A materials laboratory that develops thin functional films needs a dragonfly wing actuator demonstrator: a life-size dragonfly whose wings are lifted by the film itself. Staff will take it to lectures and open days, where visitors should see that a sheet thinner than paper does mechanical work, silently and with no motor or linkage. The laboratory wants the first units with its lecturers soon and will keep learning from them, so an actuator must be replaceable at the bench.

The insect is filmed from above as well as watched from the side. It must therefore stand free, with plain table below it. A visitor starts the beating by hand, and it stops when they let go. One further control must cut the battery. It is used indoors, on a table, with batteries that any shop sells.

The laboratory can deposit metals, ceramics and polymers on sheet. The maker's workshop mills, turns, routes, prints, laser-cuts and bends, and has suppliers for castings, mouldings, springs, fasteners and circuit boards.

| Quantity | Target or limit |
|---|---|
| Units a year | 5 |
| Insect, head to tail | 90 to 110 mm |
| Span, wings level | 130 to 160 mm |
| Actuator thickness | at most 0.1 mm |
| Wing stroke | at least 40° above and 35° below level |
| One full beat | at most 5 s |
| Battery supply | 4.5 V nominal |
| Power while lifting | at most 1.75 W |
| Beating on one set of batteries | 4 h |
| Space in use, wings moving | 400 × 200 × 150 mm |
| Mass with batteries | at most 500 g |
| Downward push anywhere on the support without tipping | 1.5 N |

The designer's answer:

**What the wings ask of a film**

The wings set the load. With a span near 144 mm, a forewing and a hindwing cover about 1,550 mm² a side. In 0.05 mm polyester that is 1,550 × 0.05 × 0.00138 = 0.11 g, or 1.08 mN, centred about 32 mm from the bending axis. With the part of the film that carries them, a level pair needs 0.035 N mm. The actuator must supply this, and also bend itself, through at least 40°.

**Choosing the actuator**

Piezoelectric film needs a high voltage and moves little. Shape memory wire is strong, but it needs a separate hinge and doesn't show a sheet at work. An ordinary metal on polyimide bends by expansion alone: 17 × 10⁻⁶ × 50 K gives 0.09 % of mismatch between room temperature and 70 °C.

A shape memory alloy sputtered hot does better. Coated at 583 K and working at 70 °C, it holds 17 × 10⁻⁶ × 240 K = 0.41 %. Cold, the alloy is soft and lets the wings sink; hot, it stiffens and the sheet curls. I choose 8 µm of Ti48Ni29Cu23 on 25 µm of polyimide, 0.033 mm in all. The polyimide lies on top, so heat lifts the wings and the metal faces the contacts below.

**One U on each side**

A single strip would need a wire out to the wing. A U takes the current out along one leg and back along the other, so both contacts stay on the support. The legs are 6 mm wide with their middles 10.2 mm apart, which resists twist. Each U carries a forewing and a hindwing; four separate actuators would double the contacts.

Taken in series, the two layers have a stretching stiffness of 65 N per mm of width, so they pull with 0.0041 × 65 / (1 - 0.34) = 0.40 N per mm. Over 12 mm of leg and half the sheet's thickness that gives 0.40 × 12 × 0.0165 = 0.079 N mm. I rate it at three quarters, 0.060, because the legs also curl sideways. There is no reducer or bearing to lose any of it.

The two legs have a bending stiffness of 0.29 N mm². Over 8.5 mm of free length that is 0.034 N mm a radian. At 46° up, bending takes 0.028 and the wings 0.024: 0.052 against 0.060. With a free length of 7 mm, the weakest sheet I accept would stop short of 40°.

That margin is thin, so the sheet is tested before cutting. An unloaded scrap at 70 °C must curl to a radius of 5.5 mm or less, since 0.29 / 5.5 = 0.053 N mm just reaches the top of the stroke.

**Wings that carry themselves**

A flat 0.05 mm strip reaching 51 mm beyond the actuator would sag more than 10 mm. Film of 0.075 mm would raise the need at the top to 0.063 N mm, more than the rating. I keep the thin film and set one pleat, about 0.45 mm deep, from root to tip. It points down, so the film still glues flat under the U's outer bar. The wings are cut on a carrier and pleated warm, which suits five sets a year.

**A support that is also the terminal block**

A metal strip would need insulation under four contacts. Bamboo needs none. An 11 × 3 mm strip, sawn to 195 mm, gets four routed seats 0.6 mm deep. The wood left between them locates the films, separates the poles and carries the insect.

Each seat holds a 0.3 mm copper contact, silvered for the conductive adhesive and tumbled so that no edge scores the film. Clear tape covers each tab and stops at the strip's edge, leaving the leg free. The insect's flat underside passes 0.2 mm above these covers.

The body is powder-printed PA12, painted black. Moulding cannot pay at this volume, and powder holds up the legs and abdomen during printing. A peg and one screw from below hold it, so it comes off when a film is changed.

**Standing clear without tipping**

At 43° down the wing tips hang 62 × sin 43° = 42 mm below the hinges. The strip's top is 70 mm above the table, which leaves 27 mm under the tips. An aluminium post, milled from flat bar, grips the strip's rear end under a laser-cut plate.

A base beneath the insect would be steadier but would spoil the view. Mine starts about 24 mm behind the tail and runs backward: 90 × 180 × 25 mm of routed beech plywood, with the batteries at the far end. About the front feet, base and batteries hold (270 g × 82 mm + 83 g × 140 mm) × g = 331 N mm. The strip's nose is 166 mm ahead of those feet, so it takes 2.0 N to tip.

**Current, timing and wires**

Each U has about 0.65 ohm. In parallel they would draw twice the current through the leads and plug. In series they take about 1.1 A at 1.5 V and share it exactly. One AA cell sagging to 1.2 V would leave only 64 % of the heat, so three cells feed a step-down converter that holds 1.5 V.

A timer gives 1.4 s on and 2.6 s off, both adjustable, while a push button is held. A latching switch cuts the battery, and a resettable fuse protects it. Both controls press toward the table.

Two 0.8 mm leads run down the strip. A tape band near the post takes any pull before it reaches the contacts, and a loop behind leaves slack for unplugging. The film plug has two poles and the battery plug three, so the battery plug is too wide for the film socket.

**Building and changing a film**

Post, feet, circuit board and battery holder go on the base. Link and leads are soldered to the contacts before any film or glue is near. The contacts are glued in and the leads taped down. Each U gets its wings in a card nest on the bench, then its tabs are bonded and covered. The body follows, and the finished strip is clamped to the post and plugged in. To change a film, the body comes off, the covers are peeled and the bonded tabs are pried off the contacts.

**Check against the brief**

- Volume, 5 a year: met; no piece made for it needs a moulding or stamping tool.
- Insect 99.5 mm long (90 to 110), span about 144 mm (130 to 160): met.
- Actuator 0.033 mm thick (at most 0.1): met.
- Silent, with no motor or linkage: met; only the film bends, and nothing rubs or strikes in the set stroke.
- Stroke, 46° up and 43° down by calculation: to be tested with coated sheet. Downward, 0.034 × 0.75 rad balances 0.035 × cos 43° at 0.026 N mm, if the cold sheet is flat and as stiff as when hot; softer metal lets the wings hang lower, and any curl it keeps must be measured and counted in. A sheet at the acceptance limit has almost no margin at the top.
- Beat of 4 s: set by the timer; whether the film heats and cools fully in that time is to be tested.
- Supply, three 1.5 V cells in series, 4.5 V: met.
- Power: 1.5 V across 1.3 ohm of film and 0.06 ohm of leads is 1.65 W. The converter would have to be about 95 % efficient to stay within 1.75 W, which isn't shown. At 90 % its output must come down to 1.46 V, and the heating time be worked out again.
- Four hours: 1.75 W × 35 % × 4 h = 2.5 Wh, against roughly 6 Wh in three alkaline cells; met by calculation.
- Space: 338 mm long, 144 mm wide and 115 mm high with the wings up, within 400 × 200 × 150 mm: met.
- Mass: 7 + 270 + 40 + 83 + 15 = 415 g, estimated, of 500 g allowed: met.
- Push: 2.0 N at the worst point, the nose, against 1.5 N: met with batteries in. Without them it falls to about 1.5 N.
- Plain table below the insect: met; the base starts behind the tail.
- Beating only while a button is held, and a separate battery switch: met.
- Actuator replaceable at the bench: to be tested, because the bonded tabs must come off without spoiling the contacts.

Some weak spots stay open, and the laboratory has yet to say whether its lecturers can work with them. Polyimide creeps when hot and loaded, so pulses stay short; how much stroke is lost over the 3,600 beats of one set of batteries must be tested before release. Too long a pulse lays the wings on the front legs, at about 60°. The wing pairs twist slightly nose down. The film is open to draughts and fingers, because the same air must cool it. With the films in series, one break stops both sides.

design.py (build123d, millimetres) builds the pieces and their assembly, and ends with product, the parts list, where each made piece names the folder of its shop programs. Its other words: bodies: what moves as one, the first standing still; joins: how the copies of a body hold; joints: a tree, each at 0 in the pose drawn; holds_by: the pair that keeps a setting, or hand, or load; flexible: thin and springy; cables: drawn only; order: each copy with the way it comes from, and how far; show: about six seconds of the product at work; in_place: wound, tied or threaded where it sits; yearly: how many are made in a year; spec: the ratings, loads, sizes and flows of such a product; drives: what moves each axis; tools: tool points with their payload.

FILE: design.py
"""Dragonfly demonstrator: two shape memory film hinges lift the wings of a model dragonfly on a bamboo stick."""
import math

from build123d import *


# The stick runs along y; x = y = 0 is the middle between the two hinges.
STICK_W, STICK_EDGE_R = 11, 0.5
STICK_T, STICK_L = 3, 195
STICK_NOSE = 49.5
STICK_END = STICK_NOSE - STICK_L

# Film hinge: a U of polyimide with Ti48Ni29Cu23 sputtered on its underside. Current heats the alloy, and the legs curl up.
BACKING_T, ALLOY_T = 0.025, 0.008
ALLOY, COATING_K, WORK_C = "Ti48Ni29Cu23", 583, 70
LAMINATE = f"{ALLOY_T * 1000:g} um {ALLOY} sputtered at {COATING_K} K on {BACKING_T * 1000:g} um polyimide"
HINGE_T = BACKING_T + ALLOY_T
HINGE_LEG, HINGE_SLOT, HINGE_SLOT_R = 6, 4.2, 0.5
HINGE_W = 2 * HINGE_LEG + HINGE_SLOT
HINGE_FREE, HINGE_BAR = 8.5, 7
TAB_GAP = 3  # between the left and the right tabs
TAB_L = (STICK_W - TAB_GAP) / 2
HINGE_L = TAB_L + HINGE_FREE + HINGE_BAR
AXIS_X = (STICK_W + HINGE_FREE) / 2  # the middle of the bending legs
HOT_RADIUS = 10.5  # of the legs with the wings raised
FREE_RADIUS = 5.5  # of the hot legs without wings; a sheet that curls less is too weak
LIFT = round(math.degrees(HINGE_FREE / HOT_RADIUS))  # degrees above level
BACKING_MPA, ALLOY_MPA, POISSON = 3000, 60000, 0.34
LOCKED_STRAIN = (27 - 10) * 1e-6 * (COATING_K - 273 - WORK_C)  # backing against alloy, from the heat of coating down to the heat of work
LAYER_PULL = LOCKED_STRAIN / (1 / (BACKING_MPA * BACKING_T) + 1 / (ALLOY_MPA * ALLOY_T)) / (1 - POISSON)  # N a mm of width
PEAK_TORQUE = round(LAYER_PULL * 2 * HINGE_LEG * HINGE_T / 2 / 1000, 5)  # 0.00008 N m, while the legs stay flat across
RATED_TORQUE = round(0.75 * PEAK_TORQUE, 5)  # 0.00006 N m, as they also curl sideways
# Of these 0.060 N mm, bending the legs takes 0.034 a radian, and wings, bar and glue take 0.035 when level: 0.052 in all at the top of the stroke.
DROOP = 43  # degrees below level, where the cold legs carry the wings' weight
OHMS_A_SQUARE, SQUARES_A_CORNER = 0.125, 0.56
HINGE_OHMS = round(OHMS_A_SQUARE * ((2 * HINGE_FREE + TAB_L) / HINGE_LEG + HINGE_SLOT / HINGE_BAR + 2 * SQUARES_A_CORNER), 1)  # 0.7

# Root contacts, link, leads and tape: the hinges lie in series, joined at their front legs and fed at their rear legs.
COPPER_T = 0.3
TAIL_W, TAIL_L, COPPER_R = 3, 4, 0.5  # solder tail of a contact
COVER_LAP = 1.5  # a root cover reaches past its tab onto the tail
TAIL_X, TAIL_Y = (STICK_W - TAIL_W) / 2, (HINGE_W + TAIL_L + COVER_LAP) / 2
LINK_L, LINK_W = 10, 2
LEAD_D = 0.8
TAPE_T, TAPE_W, TAPE_R = 0.05, 12, 0.3
BAND_Y = (HINGE_W + TAPE_W) / 2 + COVER_LAP
GRIP_BAND_Y = -116

# Four seats in the stick each take a contact and a tab. The cross of wood between them locates the hinges, parts the poles and carries the body
SEAT_DEPTH, SEAT_PLAY, SEAT_R = 0.6, 0.2, 1
SEAT_X, SEAT_NEAR, SEAT_FAR = TAB_GAP / 2 - SEAT_PLAY, HINGE_SLOT / 2 - SEAT_PLAY, HINGE_W / 2 + TAIL_L + SEAT_PLAY
LINK_SEAT_NEAR = TAIL_Y - LINK_W / 2 - SEAT_PLAY

# Wings: clear film, 0.11 g a side, glued under the hinge's outer bar. Outlines run from the root to the nodus, and from there round the tip.
WING_T = 0.05
WING_ROOT_X = 14.5
WING_SPLIT, WING_GAP = 3.75, 0.5
FORE_ROOT, HIND_ROOT = (0, WING_SPLIT + WING_GAP / 2), (0, WING_SPLIT - WING_GAP / 2)
FORE_INNER = [(0, 11.5), (3, 13.5), (7.5, 15.5), (17, 18.5), (29.5, 22)]
FORE_OUTER = [(39, 27), (46, 30), (52.5, 31.5), (56, 30.5), (57.5, 28), (56, 24.5), (50.5, 19.5), (40.5, 13), (29, 7.5), (17.5, 5), FORE_ROOT]
HIND_INNER = [HIND_ROOT, (12, 3.5), (24, 4.5)]
HIND_OUTER = [(37.5, 6), (50, 7.5), (55, 7), (57.5, 4.5), (56, 1), (47, -4.5), (32, -10), (16.5, -13.5), (8, -14), (2.5, -13), (0, -10)]
# Along its middle vein each wing has a straight pleat that points down, so that the thin film carries itself
FORE_VEIN, HIND_VEIN = (6, 21), (-4, 8)  # y at the root, and degrees forward
PLEAT_DEPTH, PLEAT_SLOPE, PLEAT_R = 0.5, 30, 0.3

# Body, with z from its flat underside. Thorax rows: y, half width, bottom, widest line, top.
THORAX = [(7, 2, 8, 10.5, 12.5), (4.5, 4, 3.5, 10, 13.7), (2, 4.5, -0.5, 9.8, 14.3), (-0.5, 4.5, -2, 9.5, 14.3), (-3, 4.4, -1.5, 9.3, 14), (-5.5, 4, 0.5, 9, 13.2), (-8, 3, 5, 9, 12)]
KEEL = 0.3  # how much the thorax narrows toward its underside
EYE_AT, EYE_R, EYE_HALF_L, EYE_SPLAY = (2.4, 9.3, 11.2), 2.6, 3, 15
SKULL_AT, SKULL_R, SKULL_HALF_L = (0, 8.8, 9.2), 3, 4.3
FRONS_AT, FRONS_R, FRONS_HALF_L = (0, 12.6, 10.8), 2.1, 2.9
JAW_AT, JAW_R, JAW_HALF_L = (0, 11.4, 8.6), 2.2, 2.6
ABDOMEN_AT, ABDOMEN_DROOP = (0, -6, 8.8), 1.5
ABDOMEN_ROOT_R = 3.4
# Segments: length, radius in the middle, radius at the rear joint.
SEGMENTS = [(7.5, 4.1, 2.2), (6, 2.3, 2), (6, 1.9, 1.5), (9, 1.5, 1.3), (9.5, 1.5, 1.3), (10, 1.5, 1.4), (7, 1.6, 1.6), (7.5, 2.1, 2), (5.5, 2.2, 2), (5, 2.1, 1.8), (5, 1.7, 1.3)]
TAIL_TIP = 0.8
# Legs: hip, knee, ankle and foot, then the diameters of thigh, shin and foot.
FRONT_LEG = [(3, 4.3, 9.5), (9.4, 1.2, 11.3), (13.8, 9.8, 13), (17.8, 13.2, 15)], (1.3, 1, 0.9)  # shin and foot are as thick as the printer needs
MIDDLE_LEG = [(1, 3, 5.5), (2.4, 6.6, 4), (1.8, 5.3, 0.2), (1.4, 7.6, 0.2)], (1.2, 1, 0.9)  # folded
HIND_LEG = [(1, -2.5, 4.5), (2.3, -7.6, 3.4), (1.8, -5.6, 0.2), (1.4, -7.9, 0.2)], (1.2, 1, 0.9)  # folded
KNUCKLE = 0.1
# A foot under the thorax stands on the stick; a screw from below holds it and a peg sets the abdomen in line
SOLE_L, SOLE_H = 8.5, 8
PEG_Y, PEG_D, PEG_L, PEG_LEAD_IN, PEG_HOLE = -7, 1.4, 2.5, 0.3, 1.6
BODY_PILOT_DEPTH = 8

# Base: it reaches forward under the stick and carries the switches and the timer, with the cells at its far end against the overhang
BASE_W, BASE_L, BASE_H, BASE_R, BASE_EDGE = 90, 180, 25, 6, 1  # it stays upright under 2 N on the nose of the stick, or 2.9 N on the dragonfly
FOOT_D, FOOT_SOLE_D, FOOT_H, FOOT_IN = 10, 8.4, 3, 8
PLAY, LEAD_IN = 0.4, 0.5  # a side, in every seat
SCREW_D, SCREW_L, SCREW_HOLE, SCREW_SINK, PILOT_D, PILOT_DEPTH = 2.5, 12, 2.7, 5, 1.7, 11
SCREW_POINT, SCREW_TIP_D, CROSS = 3.6, 0.2, (2.4, 0.6, 0.9)

# Post and clamp: they hold the stick high enough for the cold wings to hang clear of the table
POST_W, POST_T, POST_H, POST_SUNK, POST_SEAT_R, POST_PITCH = 28, 10, 43, 2, 2.5, 18
POST_Y = -32  # places on the base count from its front face
POST_SEAT_L, POST_SEAT_W = POST_W + 2 * POST_SEAT_R, POST_T + 2 * PLAY
GROOVE_W, GROOVE_DEPTH = STICK_W + 2 * PLAY, 2
CLAMP_T, CLAMP_R = 3, 2
THREAD_D, THREAD_DEPTH, CORE_D, CORE_DEPTH, THREAD_CLEAR = 3, 9, 2.5, 12, 3.4  # M3
POST_SCREW_L, POST_SCREW_HEAD = 30, 6.72  # ISO 10642
CLAMP_SCREW_L, CLAMP_SCREW_HEAD, CLAMP_SCREW_HEAD_H = 10, 5.7, 1.65  # ISO 7380
KEY_AF, KEY_DEPTH = 2, 1.1

# Timer board
BOARD_L, BOARD_W, BOARD_T, BOARD_R = 58, 28, 1.6, 3
BOARD_Y = -85
BOARD_PITCH, BOARD_HOLE = 50, 2.4
BOARD_SCREW_D, BOARD_SCREW_L, PAN_D, PAN_H = 2.2, 9.5, 4.2, 1.8
WELL_L, WELL_W, WELL_DEPTH = 42, 24, 5  # room for the pins, soldered and clipped
HINGE_SOCKET_AT, CELL_SOCKET_AT, SWITCH_AT, BUTTON_AT = (0, 10), (0, -10), (-17.5, 0), (15, 8)
CELLS, CELL_VOLTS, HINGE_VOLTS = 3, 1.5, 1.5  # a step-down converter holds the hinges' supply while the cells run down
SECONDS_ON, SECONDS_OFF = 1.4, 2.6  # 1 A, 1 J a hinge; two trimmers set 0.9 to 2.6 s on and 0.7 to 4 s off

# JST PH sockets and plugs
HINGE_POLES, CELL_POLES = 2, 3  # the cells' plug, with its middle pole empty, is too wide for the hinges' socket
PH_PITCH, PH_PIN, PH_HOLE, PIN_L = 2, 0.5, 0.75, 3.4
SOCKET_END, SOCKET_W, SOCKET_H, SOCKET_WALL, SOCKET_FLOOR, SOCKET_OFFSET = 1.95, 4.5, 6, 0.5, 1.2, -0.55
PLUG_H, PLUG_PLAY, KEY_W, WIRE_HOLE, WIRE_DEPTH = 6.8, 0.1, 1, 1.3, 3
BARB, BARB_Z, BARB_SIZE = 0.35, 2.5, 1.2

# Latching push switch and 6 mm push button, both pressed toward the table
SWITCH_L, SWITCH_W, SWITCH_H, SWITCH_PITCH, SWITCH_PIN, SWITCH_HOLE = 12, 8, 6.5, 10, 1, 1.3
KNOB_D, KNOB_H, KNOB_SUNK, SWITCH_TRAVEL = 4.5, 5, 1.5, 2
BUTTON_W, BUTTON_H, BUTTON_PINS, BUTTON_PIN, BUTTON_HOLE = 6, 3.6, (6.5, 4.5), 0.8, 1.1
PLUNGER_D, PLUNGER_H, PLUNGER_SUNK, BUTTON_TRAVEL = 3.5, 5.9, 1.5, 0.25

# IEC R6 (AA) cells and their holder
CELL_D, CELL_L, CELL_NIB_D, CELL_NIB_L, CELL_EDGE = 14.3, 50.3, 5.1, 1.2, 0.4
BAY_D, BAY_PITCH = 14.6, 15.5  # takes the largest R6 cell, 14.5
HOLDER_L, HOLDER_W, HOLDER_H, HOLDER_FLOOR, HOLDER_END, HOLDER_PITCH = 58, 48, 14, 1.5, 1.5, 30
HOLDER_SIDE_H, HOLDER_WINDOW, HOLDER_STUD, HOLDER_LUG = 11.5, 22, 0.7, 1.5
HOLDER_Y = -148
CELL_Z = HOLDER_FLOOR + CELL_D / 2
CELL_PLUS_X = -HOLDER_L / 2 + HOLDER_END + HOLDER_STUD
BAYS = [(((CELLS - 1) / 2 - k) * BAY_PITCH, (-1) ** k) for k in range(CELLS)]  # y, and the side of the minus end

# Heights and places in the product
BASE_FRONT = STICK_END + POST_T / 2 - POST_Y
BASE_TOP = FOOT_H + BASE_H
STICK_TOP = BASE_TOP - POST_SUNK + POST_H - GROOVE_DEPTH + STICK_T
HINGE_Z = STICK_TOP - SEAT_DEPTH + COPPER_T
FILM_TOP = HINGE_Z + HINGE_T

ON_FLOOR = (Align.CENTER, Align.CENTER, Align.MIN)
HANGING = (Align.CENTER, Align.CENTER, Align.MAX)


def pair(pitch, y=0):
    return [(-pitch / 2, y), (pitch / 2, y)]


def pole_reach(poles):
    """From the middle of a socket to its outer poles."""
    return (poles - 1) * PH_PITCH / 2


def board_holes():
    """Every hole of the timer board, as (x, y, diameter)."""
    holes = [(x, y, BOARD_HOLE) for x, y in pair(BOARD_PITCH)]
    for (x, y), poles in ((HINGE_SOCKET_AT, HINGE_POLES), (CELL_SOCKET_AT, CELL_POLES)):
        holes += [(x - pole_reach(poles) + k * PH_PITCH, y, PH_HOLE) for k in range(poles)]
    holes += [(SWITCH_AT[0], SWITCH_AT[1] + y, SWITCH_HOLE) for y, _ in pair(SWITCH_PITCH)]
    holes += [(BUTTON_AT[0] + x, BUTTON_AT[1] + y, BUTTON_HOLE) for x, _ in pair(BUTTON_PINS[0]) for y, _ in pair(BUTTON_PINS[1])]
    return holes


PILOTS = pair(BOARD_PITCH, BOARD_Y) + pair(HOLDER_PITCH, HOLDER_Y)


def make_stick():
    with BuildPart() as stick:
        with BuildSketch(Plane.XZ.offset(-STICK_END)):
            RectangleRounded(STICK_W, STICK_T, STICK_EDGE_R, align=(Align.CENTER, Align.MAX))
        extrude(amount=STICK_L, dir=(0, 1, 0))
        # The seats are open to the sides, and a channel for the link joins the front ones
        with BuildSketch():
            with GridLocations(2 * SEAT_X + STICK_W, SEAT_NEAR + SEAT_FAR, 2, 2):
                RectangleRounded(STICK_W, SEAT_FAR - SEAT_NEAR, SEAT_R)
            with Locations((0, LINK_SEAT_NEAR)):
                Rectangle(STICK_W, SEAT_FAR - LINK_SEAT_NEAR, align=(Align.CENTER, Align.MIN))
        extrude(amount=-SEAT_DEPTH, mode=Mode.SUBTRACT)
        Hole(BOARD_HOLE / 2)
        with Locations((0, PEG_Y)):
            Hole(PEG_HOLE / 2)
    return stick.part


def make_film_hinge():
    with BuildPart() as hinge:
        with BuildSketch() as outline:
            Rectangle(HINGE_L, HINGE_W, align=(Align.MIN, Align.CENTER))
            Rectangle(TAB_L + HINGE_FREE, HINGE_SLOT, align=(Align.MIN, Align.CENTER), mode=Mode.SUBTRACT)
            fillet(outline.vertices().filter_by_position(Axis.X, 0, HINGE_L - HINGE_BAR), HINGE_SLOT_R)
        extrude(amount=HINGE_T)
    return hinge.part


def make_root_contact():
    """A pad under one tab of a hinge, with a tail to solder to; turned over, it serves the other hand."""
    with BuildPart() as contact:
        with BuildSketch() as outline:
            Rectangle(TAB_L, HINGE_LEG, align=Align.MAX)
            Rectangle(TAIL_W, TAIL_L, align=(Align.MAX, Align.MIN))
            fillet(outline.vertices(), COPPER_R)
        extrude(amount=COPPER_T / 2, both=True)
    return contact.part


def make_link():
    with BuildPart() as link:
        with BuildSketch():
            RectangleRounded(LINK_L, LINK_W, COPPER_R)
        extrude(amount=COPPER_T)
    return link.part


def make_root_cover():
    """Clear film that holds one tab down on its contact; it stops at the stick's edge, so that the leg stays free."""
    with BuildPart() as cover:
        with BuildSketch():
            RectangleRounded(TAB_L, HINGE_LEG + COVER_LAP, COPPER_R)
        extrude(amount=TAPE_T)
    return cover.part


def tape_band(rise):
    """One turn of tape round the stick, drawn tight over what rises from its top face."""
    with BuildPart() as band:
        with BuildSketch(Plane.XZ):
            with Locations((0, (rise - STICK_T) / 2)):
                RectangleRounded(STICK_W + 2 * TAPE_T, STICK_T + rise + 2 * TAPE_T, TAPE_R + TAPE_T)
                RectangleRounded(STICK_W, STICK_T + rise, TAPE_R, mode=Mode.SUBTRACT)
        extrude(amount=TAPE_W / 2, both=True)
    return band.part


def make_link_band():
    """Covers the link and the front tails."""
    return tape_band(2 * COPPER_T - SEAT_DEPTH)


def make_joint_band():
    """Covers the leads' solder joints on the rear tails."""
    return tape_band(LEAD_D)


def make_grip_band():
    """Holds the leads down where they leave the stick, so that a pull never reaches the contacts."""
    return tape_band(LEAD_D)


def wing_outline(inner, outer):
    with BuildSketch(mode=Mode.PRIVATE) as outline:
        with BuildLine():
            Spline(*inner)
            Spline(inner[-1], *outer)
            Line(outer[-1], inner[0])
        make_face()
    return outline.sketch


def wing(inner, outer, vein):
    """Film with one pleat, trimmed to the outline; z = 0 is the middle of its thickness."""
    root_y, forward = vein
    along = Vector(1, 0).rotate(Axis.Z, forward)
    half, reach = PLEAT_DEPTH / math.tan(math.radians(PLEAT_SLOPE)), 2 * max(outer)[0]
    with BuildPart() as film:
        with BuildSketch(Plane((0, root_y), x_dir=along.rotate(Axis.Z, 90), z_dir=along)):
            with BuildLine():
                FilletPolyline((-reach, 0), (-half, 0), (0, -PLEAT_DEPTH), (half, 0), (reach, 0), radius=PLEAT_R + WING_T / 2)
            trace(line_width=WING_T)
        extrude(amount=reach, both=True)
        extrude(wing_outline(inner, outer), amount=2 * PLEAT_DEPTH, both=True, mode=Mode.INTERSECT)
    return film.part


def make_forewing():
    return wing(FORE_INNER, FORE_OUTER, FORE_VEIN)


def make_hindwing():
    return wing(HIND_INNER, HIND_OUTER, HIND_VEIN)


def make_left_forewing():
    return mirror(make_forewing(), about=Plane.YZ)


def make_left_hindwing():
    return mirror(make_hindwing(), about=Plane.YZ)


def spheroid(radius, half_length):
    """An egg that lies along x."""
    with BuildPart(mode=Mode.PRIVATE) as egg:
        with BuildSketch(Plane.XZ):
            Ellipse(half_length, radius)
            split(bisect_by=Plane.XZ)
        revolve(axis=Axis.X)
    return egg.part


def thorax():
    with BuildPart(mode=Mode.PRIVATE) as chest:
        for y, half, bottom, widest, top in THORAX:
            with BuildSketch(Plane.XZ.offset(-y)):
                with BuildLine():
                    circle = [(math.cos(math.radians(a)), math.sin(math.radians(a))) for a in range(-90, 270, 30)]
                    Spline([(half * c, widest + s * (top - widest)) if s > 0 else (half * c * (1 - KEEL * s * s), widest + s * (widest - bottom)) for c, s in circle], periodic=True)
                make_face()
        loft()
    return chest.part


def abdomen():
    """A string of barrel-shaped segments that runs along -y."""
    with BuildPart(mode=Mode.PRIVATE) as tail:
        with BuildSketch():
            with BuildLine():
                y, r = 0, ABDOMEN_ROOT_R
                for length, middle, rear in SEGMENTS:
                    ThreePointArc((r, y), (middle, y - length / 2), (rear, y - length))
                    y, r = y - length, rear
                TangentArc((0, y - TAIL_TIP), (r, y), tangent=(1, 0))
                Polyline((0, y - TAIL_TIP), (0, 0), (ABDOMEN_ROOT_R, 0))
            make_face()
        revolve(axis=Axis.Y)
    return tail.part


def leg(joints, diameters):
    with BuildPart(mode=Mode.PRIVATE) as limb:
        for start, end, d in zip(joints, joints[1:], diameters):
            run = Vector(end) - Vector(start)
            with Locations(Plane(origin=start, z_dir=run)):
                Cylinder(d / 2, run.length, align=ON_FLOOR)
            with Locations(Plane(origin=end, z_dir=run)):
                Sphere(d / 2 + KNUCKLE)
    return limb.part


def make_body():
    """Head, thorax, abdomen and six legs in one."""
    with BuildPart() as body:
        add(thorax())
        with Locations(Location(ABDOMEN_AT, (ABDOMEN_DROOP, 0, 0))):
            add(abdomen())
        for at, radius, half_length in ((SKULL_AT, SKULL_R, SKULL_HALF_L), (FRONS_AT, FRONS_R, FRONS_HALF_L), (JAW_AT, JAW_R, JAW_HALF_L)):
            with Locations(at):
                add(spheroid(radius, half_length))
        eye = Location(EYE_AT, (0, EYE_SPLAY, -EYE_SPLAY)) * spheroid(EYE_R, EYE_HALF_L)
        for right in (eye, leg(*FRONT_LEG), leg(*MIDDLE_LEG), leg(*HIND_LEG)):
            add(right)
            mirror(right, about=Plane.YZ)
        split(bisect_by=Plane.XY)  # the flat that stands on the stick
        with BuildSketch():
            with Locations((0, -SOLE_L / 2)):
                SlotOverall(SOLE_L, 2 * SEAT_X, rotation=90)
        extrude(amount=SOLE_H)
        with Locations((0, PEG_Y)):
            Cylinder(PEG_D / 2, PEG_L, align=HANGING)
        chamfer(body.faces().sort_by(Axis.Z)[0].edges(), PEG_LEAD_IN)
        Cylinder(PILOT_D / 2, BODY_PILOT_DEPTH, align=ON_FLOOR, mode=Mode.SUBTRACT)
    return body.part


def make_base():
    with BuildPart() as base:
        with BuildSketch():
            RectangleRounded(BASE_W, BASE_L, BASE_R, align=(Align.CENTER, Align.MAX))
        extrude(amount=-BASE_H)
        chamfer(base.edges().group_by(Axis.Z)[-1], BASE_EDGE)
        # Seats of the board and the post, with lead-ins, and the well under the board's pins
        with BuildSketch():
            with Locations((0, BOARD_Y)):
                RectangleRounded(BOARD_L + 2 * PLAY, BOARD_W + 2 * PLAY, BOARD_R + PLAY)
        extrude(amount=-BOARD_T, mode=Mode.SUBTRACT)
        with BuildSketch():
            with Locations((0, POST_Y)):
                RectangleRounded(POST_SEAT_L, POST_SEAT_W, POST_SEAT_R)
        extrude(amount=-POST_SUNK, mode=Mode.SUBTRACT)
        chamfer(base.faces().sort_by(Axis.Z)[-1].inner_wires().edges(), LEAD_IN)
        with BuildSketch():
            with Locations((0, BOARD_Y)):
                RectangleRounded(WELL_L, WELL_W, BOARD_R)
        extrude(amount=-WELL_DEPTH, mode=Mode.SUBTRACT)
        with Locations(*PILOTS):
            Hole(PILOT_D / 2, PILOT_DEPTH)
        with Locations(*[Location((x, y, -BASE_H), (180, 0, 0)) for x, y in pair(POST_PITCH, POST_Y)]):
            CounterSinkHole(THREAD_CLEAR / 2, POST_SCREW_HEAD / 2, counter_sink_angle=90)
    return base.part


def make_post():
    """Flat bar with two M3 holes in each end, and a groove on top from which the stick stands proud."""
    with BuildPart() as post:
        Box(POST_W, POST_T, POST_H, align=ON_FLOOR)
        chamfer(post.edges().filter_by(Plane.XY), LEAD_IN)
        with Locations((0, 0, POST_H)):
            Box(GROOVE_W, POST_T, GROOVE_DEPTH, align=HANGING, mode=Mode.SUBTRACT)
        chamfer(post.edges().filter_by(Axis.Y).group_by(Axis.Z)[-1].sort_by(Axis.X)[1:3], LEAD_IN)
        with Locations(Location((0, 0, POST_H)), Location((0, 0, 0), (180, 0, 0))), Locations(*pair(POST_PITCH)):
            CounterBoreHole(CORE_D / 2, THREAD_D / 2, THREAD_DEPTH, CORE_DEPTH)
    return post.part


def make_clamp_plate():
    with BuildPart() as plate:
        with BuildSketch():
            RectangleRounded(POST_W, POST_T, CLAMP_R)
        extrude(amount=CLAMP_T)
        with Locations(*pair(POST_PITCH)):
            Hole(THREAD_CLEAR / 2)
    return plate.part


def make_timer_board():
    with BuildPart() as board:
        with BuildSketch():
            RectangleRounded(BOARD_L, BOARD_W, BOARD_R)
            for x, y, d in board_holes():
                with Locations((x, y)):
                    Circle(d / 2, mode=Mode.SUBTRACT)
        extrude(amount=BOARD_T)
    return board.part


def ph_socket(poles):
    overall = 2 * (pole_reach(poles) + SOCKET_END)
    with BuildPart() as socket:
        with Locations((0, SOCKET_OFFSET)):
            Box(overall, SOCKET_W, SOCKET_H, align=ON_FLOOR)
            with Locations((0, 0, SOCKET_FLOOR)):
                Box(overall - 2 * SOCKET_WALL, SOCKET_W - 2 * SOCKET_WALL, SOCKET_H, align=ON_FLOOR, mode=Mode.SUBTRACT)
            with Locations((0, SOCKET_W / 2, SOCKET_FLOOR)):
                Box(KEY_W + PLUG_PLAY, 3 * SOCKET_WALL, SOCKET_H, align=ON_FLOOR, mode=Mode.SUBTRACT)
            with Locations((0, 0, SOCKET_FLOOR + BARB_Z)):
                Box(overall, BARB_SIZE + PLUG_PLAY, BARB_SIZE + PLUG_PLAY, mode=Mode.SUBTRACT)
        with GridLocations(PH_PITCH, 0, poles, 1):
            Cylinder(PH_PIN / 2, PIN_L, align=HANGING)
    return socket.part


def ph_plug(poles):
    overall = 2 * (pole_reach(poles) + SOCKET_END)
    length, width = (size - 2 * SOCKET_WALL - PLUG_PLAY for size in (overall, SOCKET_W))
    mouth = SOCKET_H - SOCKET_FLOOR
    with BuildPart() as plug:
        with Locations((0, SOCKET_OFFSET)):
            Box(length, width, PLUG_H, align=ON_FLOOR)
            with Locations((0, width / 2)):
                Box(KEY_W, 2 * SOCKET_WALL, mouth, align=ON_FLOOR)
            with Locations((0, 0, mouth)):
                Box(overall, SOCKET_W, PLUG_H - mouth, align=ON_FLOOR)
        with BuildSketch(Plane.XZ.offset(-SOCKET_OFFSET)):
            with Locations((0, BARB_Z)):
                Trapezoid(length + 2 * BARB, BARB_SIZE, math.degrees(math.atan2(BARB_SIZE, BARB)), rotation=180)
        extrude(amount=BARB_SIZE / 2, both=True)
        with Locations((0, 0, PLUG_H)), GridLocations(PH_PITCH, 0, poles, 1):
            Hole(WIRE_HOLE / 2, WIRE_DEPTH)
    return plug.part


def make_socket():
    return ph_socket(HINGE_POLES)


def make_plug():
    return ph_plug(HINGE_POLES)


def make_supply_socket():
    return ph_socket(CELL_POLES)


def make_supply_plug():
    return ph_plug(CELL_POLES)


def make_main_switch():
    with BuildPart() as switch:
        Box(SWITCH_W, SWITCH_L, SWITCH_H, align=ON_FLOOR)
        with Locations((0, 0, SWITCH_H)):
            Hole((KNOB_D + PLUG_PLAY) / 2, KNOB_SUNK + SWITCH_TRAVEL)
        with GridLocations(0, SWITCH_PITCH, 1, 2):
            Cylinder(SWITCH_PIN / 2, PIN_L, align=HANGING)
    return switch.part


def make_switch_knob():
    with BuildPart() as knob:
        Cylinder(KNOB_D / 2, KNOB_H + KNOB_SUNK, align=ON_FLOOR)
        chamfer(knob.edges().sort_by(Axis.Z)[-1], LEAD_IN)
    return knob.part


def make_push_button():
    with BuildPart() as button:
        Box(BUTTON_W, BUTTON_W, BUTTON_H, align=ON_FLOOR)
        with Locations((0, 0, BUTTON_H)):
            Hole((PLUNGER_D + PLUG_PLAY) / 2, PLUNGER_SUNK + BUTTON_TRAVEL)
        with Locations((0, 0, BUTTON_H / 2)), GridLocations(*BUTTON_PINS, 2, 2):
            Cylinder(BUTTON_PIN / 2, PIN_L + BUTTON_H / 2, align=HANGING)
    return button.part


def make_button_plunger():
    with BuildPart() as plunger:
        Cylinder(PLUNGER_D / 2, PLUNGER_H + PLUNGER_SUNK, align=ON_FLOOR)
        chamfer(plunger.edges().sort_by(Axis.Z)[-1], LEAD_IN)
    return plunger.part


def make_cell_holder():
    """Open holder for cells in series. Each bay clips its cell between a stud and a cone spring; the first stud and the last spring end in solder lugs."""
    inside = HOLDER_L - 2 * HOLDER_END
    with BuildPart() as holder:
        Box(HOLDER_L, HOLDER_W, HOLDER_H, align=ON_FLOOR)
        with Locations((0, 0, HOLDER_SIDE_H)):
            Box(inside, HOLDER_W, HOLDER_H, align=ON_FLOOR, mode=Mode.SUBTRACT)
        with Locations((0, 0, CELL_Z - CELL_D / 4)):
            Box(HOLDER_WINDOW, HOLDER_W, HOLDER_H, align=ON_FLOOR, mode=Mode.SUBTRACT)
        for y, side in BAYS:
            bay = Plane((0, y, CELL_Z), x_dir=(0, side, 0), z_dir=(side, 0, 0))
            with Locations((0, y, HOLDER_FLOOR)):
                Box(inside, BAY_D, CELL_D / 2, align=ON_FLOOR, mode=Mode.SUBTRACT)
            with Locations(bay):
                Cylinder(BAY_D / 2, inside, arc_size=180, align=(Align.CENTER, Align.MIN, Align.CENTER), mode=Mode.SUBTRACT)
            with Locations(bay.offset(-inside / 2)):
                Cylinder(CELL_NIB_D / 2, HOLDER_STUD, align=ON_FLOOR)
            with Locations(bay.offset(CELL_PLUS_X + CELL_L)):
                Cone(CELL_NIB_D / 2, CELL_D / 3, inside - HOLDER_STUD - CELL_L, align=ON_FLOOR)
        with Locations((-HOLDER_L / 2 - HOLDER_LUG / 2, BAYS[0][0], CELL_Z), (HOLDER_L / 2 + HOLDER_LUG / 2, BAYS[-1][0], CELL_Z)):
            Box(HOLDER_LUG, COPPER_T, TAIL_W)
        with Locations(*[(x, y, HOLDER_FLOOR) for x, y in pair(HOLDER_PITCH)]):
            CounterSinkHole(SCREW_HOLE / 2, SCREW_SINK / 2, counter_sink_angle=90)
    return holder.part


def make_cell():
    with BuildPart() as cell:
        Cylinder(CELL_D / 2, CELL_L - CELL_NIB_L, align=ON_FLOOR)
        chamfer(cell.edges().filter_by(GeomType.CIRCLE), CELL_EDGE)
        Cylinder(CELL_NIB_D / 2, CELL_L, align=ON_FLOOR)
    return cell.part


def make_wood_screw():
    with BuildPart() as screw:
        with BuildSketch(Plane.XZ):
            Polygon((0, 0), (0, -SCREW_L), (SCREW_TIP_D / 2, -SCREW_L), (SCREW_D / 2, SCREW_POINT - SCREW_L), (SCREW_D / 2, (SCREW_D - SCREW_SINK) / 2), (SCREW_SINK / 2, 0), align=None)
        revolve(axis=Axis.Z)
        with PolarLocations(0, 2, angular_range=180):
            Box(*CROSS, align=HANGING, mode=Mode.SUBTRACT)
    return screw.part


def make_board_screw():
    with BuildPart() as screw:
        Cylinder(PAN_D / 2, PAN_H, align=ON_FLOOR)
        fillet(screw.edges().sort_by(Axis.Z)[-1], PAN_H / 2)
        Cylinder(BOARD_SCREW_D / 2, BOARD_SCREW_L, align=HANGING)
        chamfer(screw.edges().sort_by(Axis.Z)[0], PAN_H / 2)
        with Locations((0, 0, PAN_H)), PolarLocations(0, 2, angular_range=180):
            Box(*CROSS, align=HANGING, mode=Mode.SUBTRACT)
    return screw.part


def make_post_screw():
    with BuildPart() as screw:
        Cone(THREAD_D / 2, POST_SCREW_HEAD / 2, (POST_SCREW_HEAD - THREAD_D) / 2, align=HANGING)
        Cylinder(THREAD_D / 2, POST_SCREW_L, align=HANGING)
        with BuildSketch():
            RegularPolygon(KEY_AF / 2, 6, major_radius=False)
        extrude(amount=-KEY_DEPTH, mode=Mode.SUBTRACT)
    return screw.part


def make_clamp_screw():
    with BuildPart() as screw:
        Cylinder(CLAMP_SCREW_HEAD / 2, CLAMP_SCREW_HEAD_H, align=ON_FLOOR)
        fillet(screw.edges().sort_by(Axis.Z)[-1], CLAMP_SCREW_HEAD / 4)
        Cylinder(THREAD_D / 2, CLAMP_SCREW_L, align=HANGING)
        with BuildSketch(Plane.XY.offset(CLAMP_SCREW_HEAD_H)):
            RegularPolygon(KEY_AF / 2, 6, major_radius=False)
        extrude(amount=-KEY_DEPTH, mode=Mode.SUBTRACT)
    return screw.part


def make_foot():
    with BuildPart() as foot:
        Cone(FOOT_SOLE_D / 2, FOOT_D / 2, FOOT_H, align=HANGING)
    return foot.part


def on_base(x, y, z=0):
    """A point of the product, from a place on the base's top face."""
    return [x, BASE_FRONT + y, BASE_TOP + z]


def on_board(at, z=0):
    return on_base(at[0], BOARD_Y + at[1], z)


def on_stick(x, y, z=LEAD_D / 2):
    return [x, y, STICK_TOP + z]


def into_plug(at, x):
    """A wire comes down into one pole of the plug that stands there."""
    top = SOCKET_FLOOR + PLUG_H
    return [on_board((at[0] + x, at[1]), z) for z in (top + 1.5, top - WIRE_DEPTH)]


def cable(d, finish, points):
    return {"d": d, "finish": finish, "through": [["frame", point] for point in points]}


ON_TAIL = COPPER_T - SEAT_DEPTH + LEAD_D / 2
BESIDE, BENEATH = (STICK_W + LEAD_D) / 2 + 0.1, -STICK_T - LEAD_D / 2 - 0.1


def to_hinge_plug(x):
    # From under the grip band over the clamp and down behind the post, with slack for unplugging
    return [on_stick(x, GRIP_BAND_Y + TAPE_W / 2), on_stick(x, GRIP_BAND_Y), on_stick(x, GRIP_BAND_Y - TAPE_W / 2), on_stick(x, -130, 3), on_stick(x, -141, 8),
            on_stick(x, -156, 4), on_stick(x, -172, -6), on_stick(x, -182, -21), *into_plug(HINGE_SOCKET_AT, x)]


# The right lead winds once under the stick; the left lead crosses below the abdomen and stays on top.
RIGHT_LEAD = [on_stick(TAIL_X, -TAIL_Y, ON_TAIL), on_stick(TAIL_X, -SEAT_FAR), on_stick(4.5, -21), on_stick(6.1, -29), on_stick(5.8, -37), on_stick(5.1, -47),
              on_stick(4.7, -57), on_stick(5.4, -62), on_stick(BESIDE, -65, -0.5), on_stick(BESIDE, -69, -2.5), on_stick(4.8, -72, BENEATH), on_stick(0, -77, BENEATH),
              on_stick(-4.8, -82, BENEATH), on_stick(-BESIDE, -85, -2.5), on_stick(-BESIDE, -90, -1), on_stick(-6.3, -97, -0.3), on_stick(-BESIDE, -102, 0.3),
              on_stick(-3, -106, 0.5), *to_hinge_plug(-PH_PITCH / 2)]
LEFT_LEAD = [on_stick(-TAIL_X, -TAIL_Y, ON_TAIL), on_stick(-3.6, -SEAT_FAR), on_stick(0, -15.5), on_stick(2.8, -18.5), on_stick(3.8, -23), on_stick(5.1, -29),
             on_stick(4.8, -37), on_stick(3.6, -47), on_stick(3.2, -57), on_stick(3.7, -65), on_stick(3.6, -74), on_stick(4.2, -83), on_stick(4.1, -90),
             on_stick(2.8, -98), *to_hinge_plug(PH_PITCH / 2)]


def cell_lead(side, bay_y):
    # From a lug of the holder to the cells' plug
    lug = side * (HOLDER_L + HOLDER_LUG) / 2
    return [on_base(lug, HOLDER_Y + bay_y + 0.5, CELL_Z), on_base(lug + 1.5 * side, HOLDER_Y + bay_y + 6, CELL_Z), on_base(lug + side, HOLDER_Y + HOLDER_W / 2 + 6, CELL_Z),
            on_board((side * 14, CELL_SOCKET_AT[1] - 10), 14), on_board((side * 3, CELL_SOCKET_AT[1] - 3), 14), *into_plug(CELL_SOCKET_AT, side * pole_reach(CELL_POLES))]


def wing_joint(name, side, hinge):
    # The time on sets how much of the alloy transforms, and so how high the wings rise; a longer pulse lays them on the front legs, 60 degrees up, with under 2 mN.
    # The hinge's legs bend over their whole free length
    return {"name": name, "type": "hinge", "on": "frame", "moves": name, "at": [side * AXIS_X, 0, HINGE_Z], "axis": [0, -side, 0], "range": [-DROOP, LIFT], "flexes": hinge}


def beat(angle, seconds):
    return {"move": {"right wings": angle, "left wings": angle}, "seconds": seconds}


UP, DOWN = [0, 0, 1], [0, 0, -1]
WING_TIP_X, WING_TIP_Y = max(FORE_OUTER)
WINGS = {"right wings": ["Film hinge-1", "Forewing-1", "Hindwing-1"], "left wings": ["Film hinge-2", "Left forewing-1", "Left hindwing-1"]}
TABS = ((1, 1), (1, 2), (2, 3), (2, 4))  # a hinge, and the contact and cover of one of its tabs
BANDS = ("Link band", "Joint band", "Grip band")
MAIN_SWITCH = "latching push switch 12 x 8, push on and push off, 1 A 30 V"
PUSH_BUTTON = "tactile push button 6 x 6 x 9.5, 50 mA 12 V"

product = {
    "name": "Dragonfly wing actuator demonstrator",
    "yearly": 5,
    "pieces": {
        "Body": {"folder": "body", "material": "PA12", "finish": "black paint"},
        "Forewing": {"folder": "forewing", "material": "PET", "finish": "clear", "flexible": True},
        "Hindwing": {"folder": "hindwing", "material": "PET", "finish": "clear", "flexible": True},
        "Left forewing": {"folder": "left_forewing", "material": "PET", "finish": "clear", "flexible": True},
        "Left hindwing": {"folder": "left_hindwing", "material": "PET", "finish": "clear", "flexible": True},
        "Film hinge": {"folder": "film_hinge", "material": "PPSU", "stock": LAMINATE, "finish": "#42290c plastic", "flexible": True},
        "Root contact": {"folder": "root_contact", "material": "copper", "finish": "silver"},
        "Link": {"folder": "link", "material": "copper", "finish": "copper"},
        "Root cover": {"folder": "root_cover", "material": "PET", "finish": "clear", "flexible": True},
        "Stick": {"folder": "stick", "material": "bamboo", "finish": "#806a56 bamboo"},
        "Base": {"folder": "base", "material": "plywood", "finish": "beech"},
        "Post": {"folder": "post", "material": "aluminium 6061-T6", "finish": "aluminium"},
        "Clamp plate": {"folder": "clamp_plate", "material": "aluminium 5052-H32", "finish": "aluminium"},
        "Timer board": {"folder": "timer_board", "material": "FR4", "finish": "green"},
        **{band: {"bought": f"clear adhesive tape {TAPE_W} x {TAPE_T}", "material": "PET", "finish": "clear", "grams": 0.03, "flexible": True} for band in BANDS},
        "Cell": {"bought": "CELL AA", "grams": 23},
        "Cell holder": {"bought": "holder for 3 AA cells in series, spring contacts and solder lugs, 4.5 V", "material": "PP", "finish": "black plastic", "grams": 14},
        "Socket": {"bought": "JST B2B-PH-K socket, 2 poles, 2 A", "material": "PA6", "finish": "white plastic", "grams": 0.1},
        "Plug": {"bought": "JST PHR-2 plug with crimp contacts, 2 A", "material": "PA6", "finish": "white plastic", "grams": 0.1},
        "Supply socket": {"bought": "JST B3B-PH-K socket, 3 poles, 2 A", "material": "PA6", "finish": "white plastic", "grams": 0.15},
        "Supply plug": {"bought": "JST PHR-3 plug with crimp contacts, 2 A", "material": "PA6", "finish": "white plastic", "grams": 0.15},
        "Main switch": {"bought": MAIN_SWITCH, "material": "PBT-GF30", "finish": "#b02020 plastic", "grams": 1.6},
        "Switch knob": {"bought": MAIN_SWITCH, "material": "PA6", "finish": "black plastic", "grams": 0.2},
        "Push button": {"bought": PUSH_BUTTON, "material": "PBT-GF30", "finish": "dark grey plastic", "grams": 0.25},
        "Button plunger": {"bought": PUSH_BUTTON, "material": "PA6", "finish": "black plastic", "grams": 0.08},
        "Wood screw": {"bought": f"WOOD {SCREW_D}x{SCREW_L}"},
        "Board screw": {"bought": f"TAPPING {BOARD_SCREW_D}x{BOARD_SCREW_L}"},
        "Body screw": {"bought": f"TAPPING {BOARD_SCREW_D}x{BOARD_SCREW_L}"},
        "Post screw": {"bought": f"ISO10642 M{THREAD_D}x{POST_SCREW_L}"},
        "Clamp screw": {"bought": f"ISO7380 M{THREAD_D}x{CLAMP_SCREW_L}"},
        "Foot": {"bought": f"FOOT {FOOT_D}x{FOOT_H}"},
    },
    "bodies": {
        "frame": ["Base-1"],
        **WINGS,
        "knob": ["Switch knob-1"],
        "plunger": ["Button plunger-1"],
    },
    "joins": [
        *[[f"Root contact-{n}", "Stick-1", "glue"] for n in (1, 2, 3, 4)],
        *[["Link-1", f"Root contact-{n}", "solder"] for n in (1, 3)],
        # Silver-filled adhesive bonds the alloy side of each tab to its contact.
        *[[f"Film hinge-{h}", f"Root contact-{n}", "glue"] for h, n in TABS],
        *[[copy, hinge, "glue"] for hinge, *wings in WINGS.values() for copy in wings],
        *[[f"Root cover-{n}", under, "glue"] for h, n in TABS for under in (f"Film hinge-{h}", f"Root contact-{n}")],
        ["Clamp plate-1", "Stick-1", "clamp"],
        *[[f"{band}-1", "Stick-1", "glue"] for band in BANDS],
        *[[f"Foot-{n}", "Base-1", "glue"] for n in (1, 2, 3, 4)],
        *[[copy, "Timer board-1", "solder"] for copy in ("Socket-1", "Supply socket-1", "Main switch-1", "Push button-1")],
        ["Plug-1", "Socket-1", "snap"],
        ["Supply plug-1", "Supply socket-1", "snap"],
        *[[f"Cell-{n + 1}", "Cell holder-1", "snap"] for n in range(CELLS)],
    ],
    "joints": [
        wing_joint("right wings", 1, "Film hinge-1"),
        wing_joint("left wings", -1, "Film hinge-2"),
        {"name": "main switch", "type": "slide", "on": "frame", "moves": "knob", "at": on_board(SWITCH_AT, SWITCH_H), "axis": DOWN, "range": [0, SWITCH_TRAVEL], "holds_by": ["Main switch-1", "Switch knob-1"]},
        # The button keeps no setting: its own spring returns it when the finger lets go.
        {"name": "button", "type": "slide", "on": "frame", "moves": "plunger", "at": on_board(BUTTON_AT, BUTTON_H), "axis": [0, 0, -1], "range": [0, BUTTON_TRAVEL], "holds_by": "hand"},
    ],
    "drives": [{"joint": joint, "by": by, "rated": RATED_TORQUE, "peak": PEAK_TORQUE, "speed": (DROOP + LIFT) / SECONDS_ON, "brake": False}
               for joint, by in (("right wings", ["Root contact-2", "Film hinge-1"]), ("left wings", ["Root contact-4", "Film hinge-2"]))],
    # The wings are the whole load: their tips carry nothing more.
    "tools": [{"on": copy, "at": [side * (WING_ROOT_X + WING_TIP_X), WING_TIP_Y, HINGE_Z], "payload_kg": 0} for copy, side in (("Forewing-1", 1), ("Left forewing-1", -1))],
    # Rails and loads:
    #   4.5 V (3 V when spent), 0.4 to 0.6 A in pulses: three AA cells, red lead, J1.1, resettable fuse F1 (1.1 A), main switch SW1 (the stop), converter U2;
    #     back by J1.3 and the black lead; J1.2 is empty. D2 trips the fuse if the cells are reversed.
    #   1.5 V regulated, 1 A in pulses: converter U2 (2 A, the hinges' driver), J2.2, left lead, left rear contact, left hinge, front contacts and link,
    #     right hinge, right rear contact, right lead, J2.1.
    #   4.5 V, 0.3 mA: from SW1, push button SW2, timer U1 with trimmers RV1 (on) and RV2 (off), enable pin of U2. With the button free, R4 holds U2 off.
    #   The leads are 0.13 mm2 and 0.2 mm2, the plugs take 2 A. There is no brake, encoder, sensor or fan.
    "cables": [
        cable(LEAD_D, "black plastic", RIGHT_LEAD),
        cable(LEAD_D, "black plastic", LEFT_LEAD),
        cable(1.2, "red plastic", cell_lead(-1, BAYS[0][0])),
        cable(1.2, "black plastic", cell_lead(1, BAYS[-1][0])),
    ],
    "order": [
        {"put": ["Base-1"]},
        {"put": ["Post-1"], "from": UP, "travel": 10},
        {"put": ["Post screw-1", "Post screw-2"], "from": DOWN, "travel": 35},
        {"put": [f"Foot-{n}" for n in (1, 2, 3, 4)], "from": DOWN, "travel": 10},
        {"group": "timer", "steps": [
            {"put": ["Timer board-1"]},
            {"put": ["Socket-1", "Supply socket-1"], "from": UP, "travel": 10},
            {"put": ["Main switch-1", "Switch knob-1"], "from": UP, "travel": 15},
            {"put": ["Push button-1", "Button plunger-1"], "from": UP, "travel": 20},
        ]},
        {"put": ["@timer"], "from": UP, "travel": 20},
        {"put": ["Board screw-1", "Board screw-2"], "from": UP, "travel": 25},
        {"put": ["Cell holder-1"], "from": UP, "travel": 20},
        {"put": ["Wood screw-1", "Wood screw-2"], "from": UP, "travel": 30},
        # Link and leads are soldered to the contacts before any glue, tape or film is near.
        {"group": "front contacts", "steps": [
            {"put": ["Link-1"]},
            {"put": ["Root contact-1", "Root contact-3"], "from": DOWN, "travel": 10},
        ]},
        # Each hinge lies on its back on the bench, in a nest that also places its two wings, while they are glued and pressed on.
        *[{"group": f"{name} on their hinge", "steps": [{"put": [hinge]}, *[{"put": [copy], "from": DOWN, "travel": 10} for copy in wings]]} for name, (hinge, *wings) in WINGS.items()],
        {"group": "dragonfly", "steps": [
            {"put": ["Stick-1"]},
            {"put": ["@front contacts"], "from": UP, "travel": 10},
            {"put": ["Root contact-2", "Root contact-4"], "from": UP, "travel": 10},
            {"put": [f"{band}-1" for band in BANDS], "in_place": "wound"},
            *[{"put": [f"@{name} on their hinge"], "from": UP, "travel": 10} for name in WINGS],
            {"put": [f"Root cover-{n}" for _, n in TABS], "from": UP, "travel": 10},
            {"put": ["Body-1"], "from": UP, "travel": 20},
            {"put": ["Body screw-1"], "from": DOWN, "travel": 15},
        ]},
        {"put": ["@dragonfly"], "from": UP, "travel": 25},
        {"put": ["Clamp plate-1"], "from": UP, "travel": 20},
        {"put": ["Clamp screw-1", "Clamp screw-2"], "from": UP, "travel": 15},
        {"put": ["Plug-1", "Supply plug-1"], "from": UP, "travel": 20},
        {"put": [f"Cell-{n + 1}" for n in range(CELLS)], "from": UP, "travel": 25},
    ],
    "show": [
        {"move": {"main switch": SWITCH_TRAVEL}, "seconds": 0.2},
        {"move": {"button": BUTTON_TRAVEL}, "seconds": 0.1},
        beat(LIFT, SECONDS_ON / 2),
        beat(-DROOP, SECONDS_OFF),
        beat(LIFT, SECONDS_ON),
        {"move": {"button": 0, "main switch": 0, "right wings": 0, "left wings": 0}, "seconds": SECONDS_OFF / 2},
    ],
    # The mass is an estimate: 7 g of dragonfly and stick, 270 of base, 40 of post and clamp, 83 of cells and holder, and 15 of timer, screws and feet.
    "spec": {"grams": 415, "volts": CELLS * CELL_VOLTS, "watts": 1.75, "run_hours": 4, "hot": {"Film hinge-1": WORK_C, "Film hinge-2": WORK_C}},
}

if __name__ == "__main__":
    hinge, contact, cover, cell = make_film_hinge(), make_root_contact(), make_root_cover(), make_cell()
    foot = make_foot()
    wood_screw, board_screw, post_screw, clamp_screw = make_wood_screw(), make_board_screw(), make_post_screw(), make_clamp_screw()
    contact_z, wing_z = HINGE_Z - COPPER_T / 2, HINGE_Z - WING_T / 2
    cover_x, cover_y = (STICK_W - TAB_L) / 2, (HINGE_SLOT + HINGE_LEG + COVER_LAP) / 2
    assembly = Compound(children=[
        Location((0, 0, STICK_TOP)) * make_body(),  # Body-1
        Location((0, 0, STICK_TOP - STICK_T), (180, 0, 0)) * board_screw,  # Body screw-1
        Location((WING_ROOT_X, 0, wing_z)) * make_forewing(),  # Forewing-1
        Location((WING_ROOT_X, 0, wing_z)) * make_hindwing(),  # Hindwing-1
        Location((-WING_ROOT_X, 0, wing_z)) * make_left_forewing(),  # Left forewing-1
        Location((-WING_ROOT_X, 0, wing_z)) * make_left_hindwing(),  # Left hindwing-1
        Location((TAB_GAP / 2, 0, HINGE_Z)) * hinge,  # Film hinge-1
        Location((-TAB_GAP / 2, 0, HINGE_Z), (0, 0, 180)) * hinge,  # Film hinge-2
        Location((STICK_W / 2, HINGE_W / 2, contact_z)) * contact,  # Root contact-1
        Location((STICK_W / 2, -HINGE_W / 2, contact_z), (180, 0, 0)) * contact,  # Root contact-2
        Location((-STICK_W / 2, HINGE_W / 2, contact_z), (0, 180, 0)) * contact,  # Root contact-3
        Location((-STICK_W / 2, -HINGE_W / 2, contact_z), (0, 0, 180)) * contact,  # Root contact-4
        Location((0, TAIL_Y, HINGE_Z)) * make_link(),  # Link-1
        *[Location((x, y, FILM_TOP)) * cover for x in (cover_x, -cover_x) for y in (cover_y, -cover_y)],  # Root cover
        Location((0, 0, STICK_TOP)) * make_stick(),  # Stick-1
        Location((0, BAND_Y, STICK_TOP)) * make_link_band(),  # Link band-1
        Location((0, -BAND_Y, STICK_TOP)) * make_joint_band(),  # Joint band-1
        Location((0, GRIP_BAND_Y, STICK_TOP)) * make_grip_band(),  # Grip band-1
        Location(on_base(0, 0)) * make_base(),  # Base-1
        Location(on_base(0, POST_Y, -POST_SUNK)) * make_post(),  # Post-1
        Location((0, BASE_FRONT + POST_Y, STICK_TOP)) * make_clamp_plate(),  # Clamp plate-1
        Location(on_board((0, 0), -BOARD_T)) * make_timer_board(),  # Timer board-1
        Location(on_board(HINGE_SOCKET_AT)) * make_socket(),  # Socket-1
        Location(on_board(HINGE_SOCKET_AT, SOCKET_FLOOR)) * make_plug(),  # Plug-1
        Location(on_board(CELL_SOCKET_AT)) * make_supply_socket(),  # Supply socket-1
        Location(on_board(CELL_SOCKET_AT, SOCKET_FLOOR)) * make_supply_plug(),  # Supply plug-1
        Location(on_board(SWITCH_AT)) * make_main_switch(),  # Main switch-1
        Location(on_board(SWITCH_AT, SWITCH_H - KNOB_SUNK)) * make_switch_knob(),  # Switch knob-1
        Location(on_board(BUTTON_AT)) * make_push_button(),  # Push button-1
        Location(on_board(BUTTON_AT, BUTTON_H - PLUNGER_SUNK)) * make_button_plunger(),  # Button plunger-1
        Location(on_base(0, HOLDER_Y)) * make_cell_holder(),  # Cell holder-1
        *[Location(on_base(side * (CELL_PLUS_X + CELL_L), HOLDER_Y + y, CELL_Z), (0, -90 * side, 0)) * cell for y, side in BAYS],  # Cell
        *[Location(on_base(x, y, -BASE_H), (180, 0, 0)) * post_screw for x, y in pair(POST_PITCH, POST_Y)],  # Post screw
        *[Location((x, y, STICK_TOP + CLAMP_T)) * clamp_screw for x, y in pair(POST_PITCH, BASE_FRONT + POST_Y)],  # Clamp screw
        *[Location(on_base(x, y, HOLDER_FLOOR)) * wood_screw for x, y in pair(HOLDER_PITCH, HOLDER_Y)],  # Wood screw
        *[Location(on_board(at)) * board_screw for at in pair(BOARD_PITCH)],  # Board screw
        *[Location(on_base(x, y, -BASE_H)) * foot for row in (-FOOT_IN, FOOT_IN - BASE_L) for x, y in pair(BASE_W - 2 * FOOT_IN, row)],  # Foot
    ])
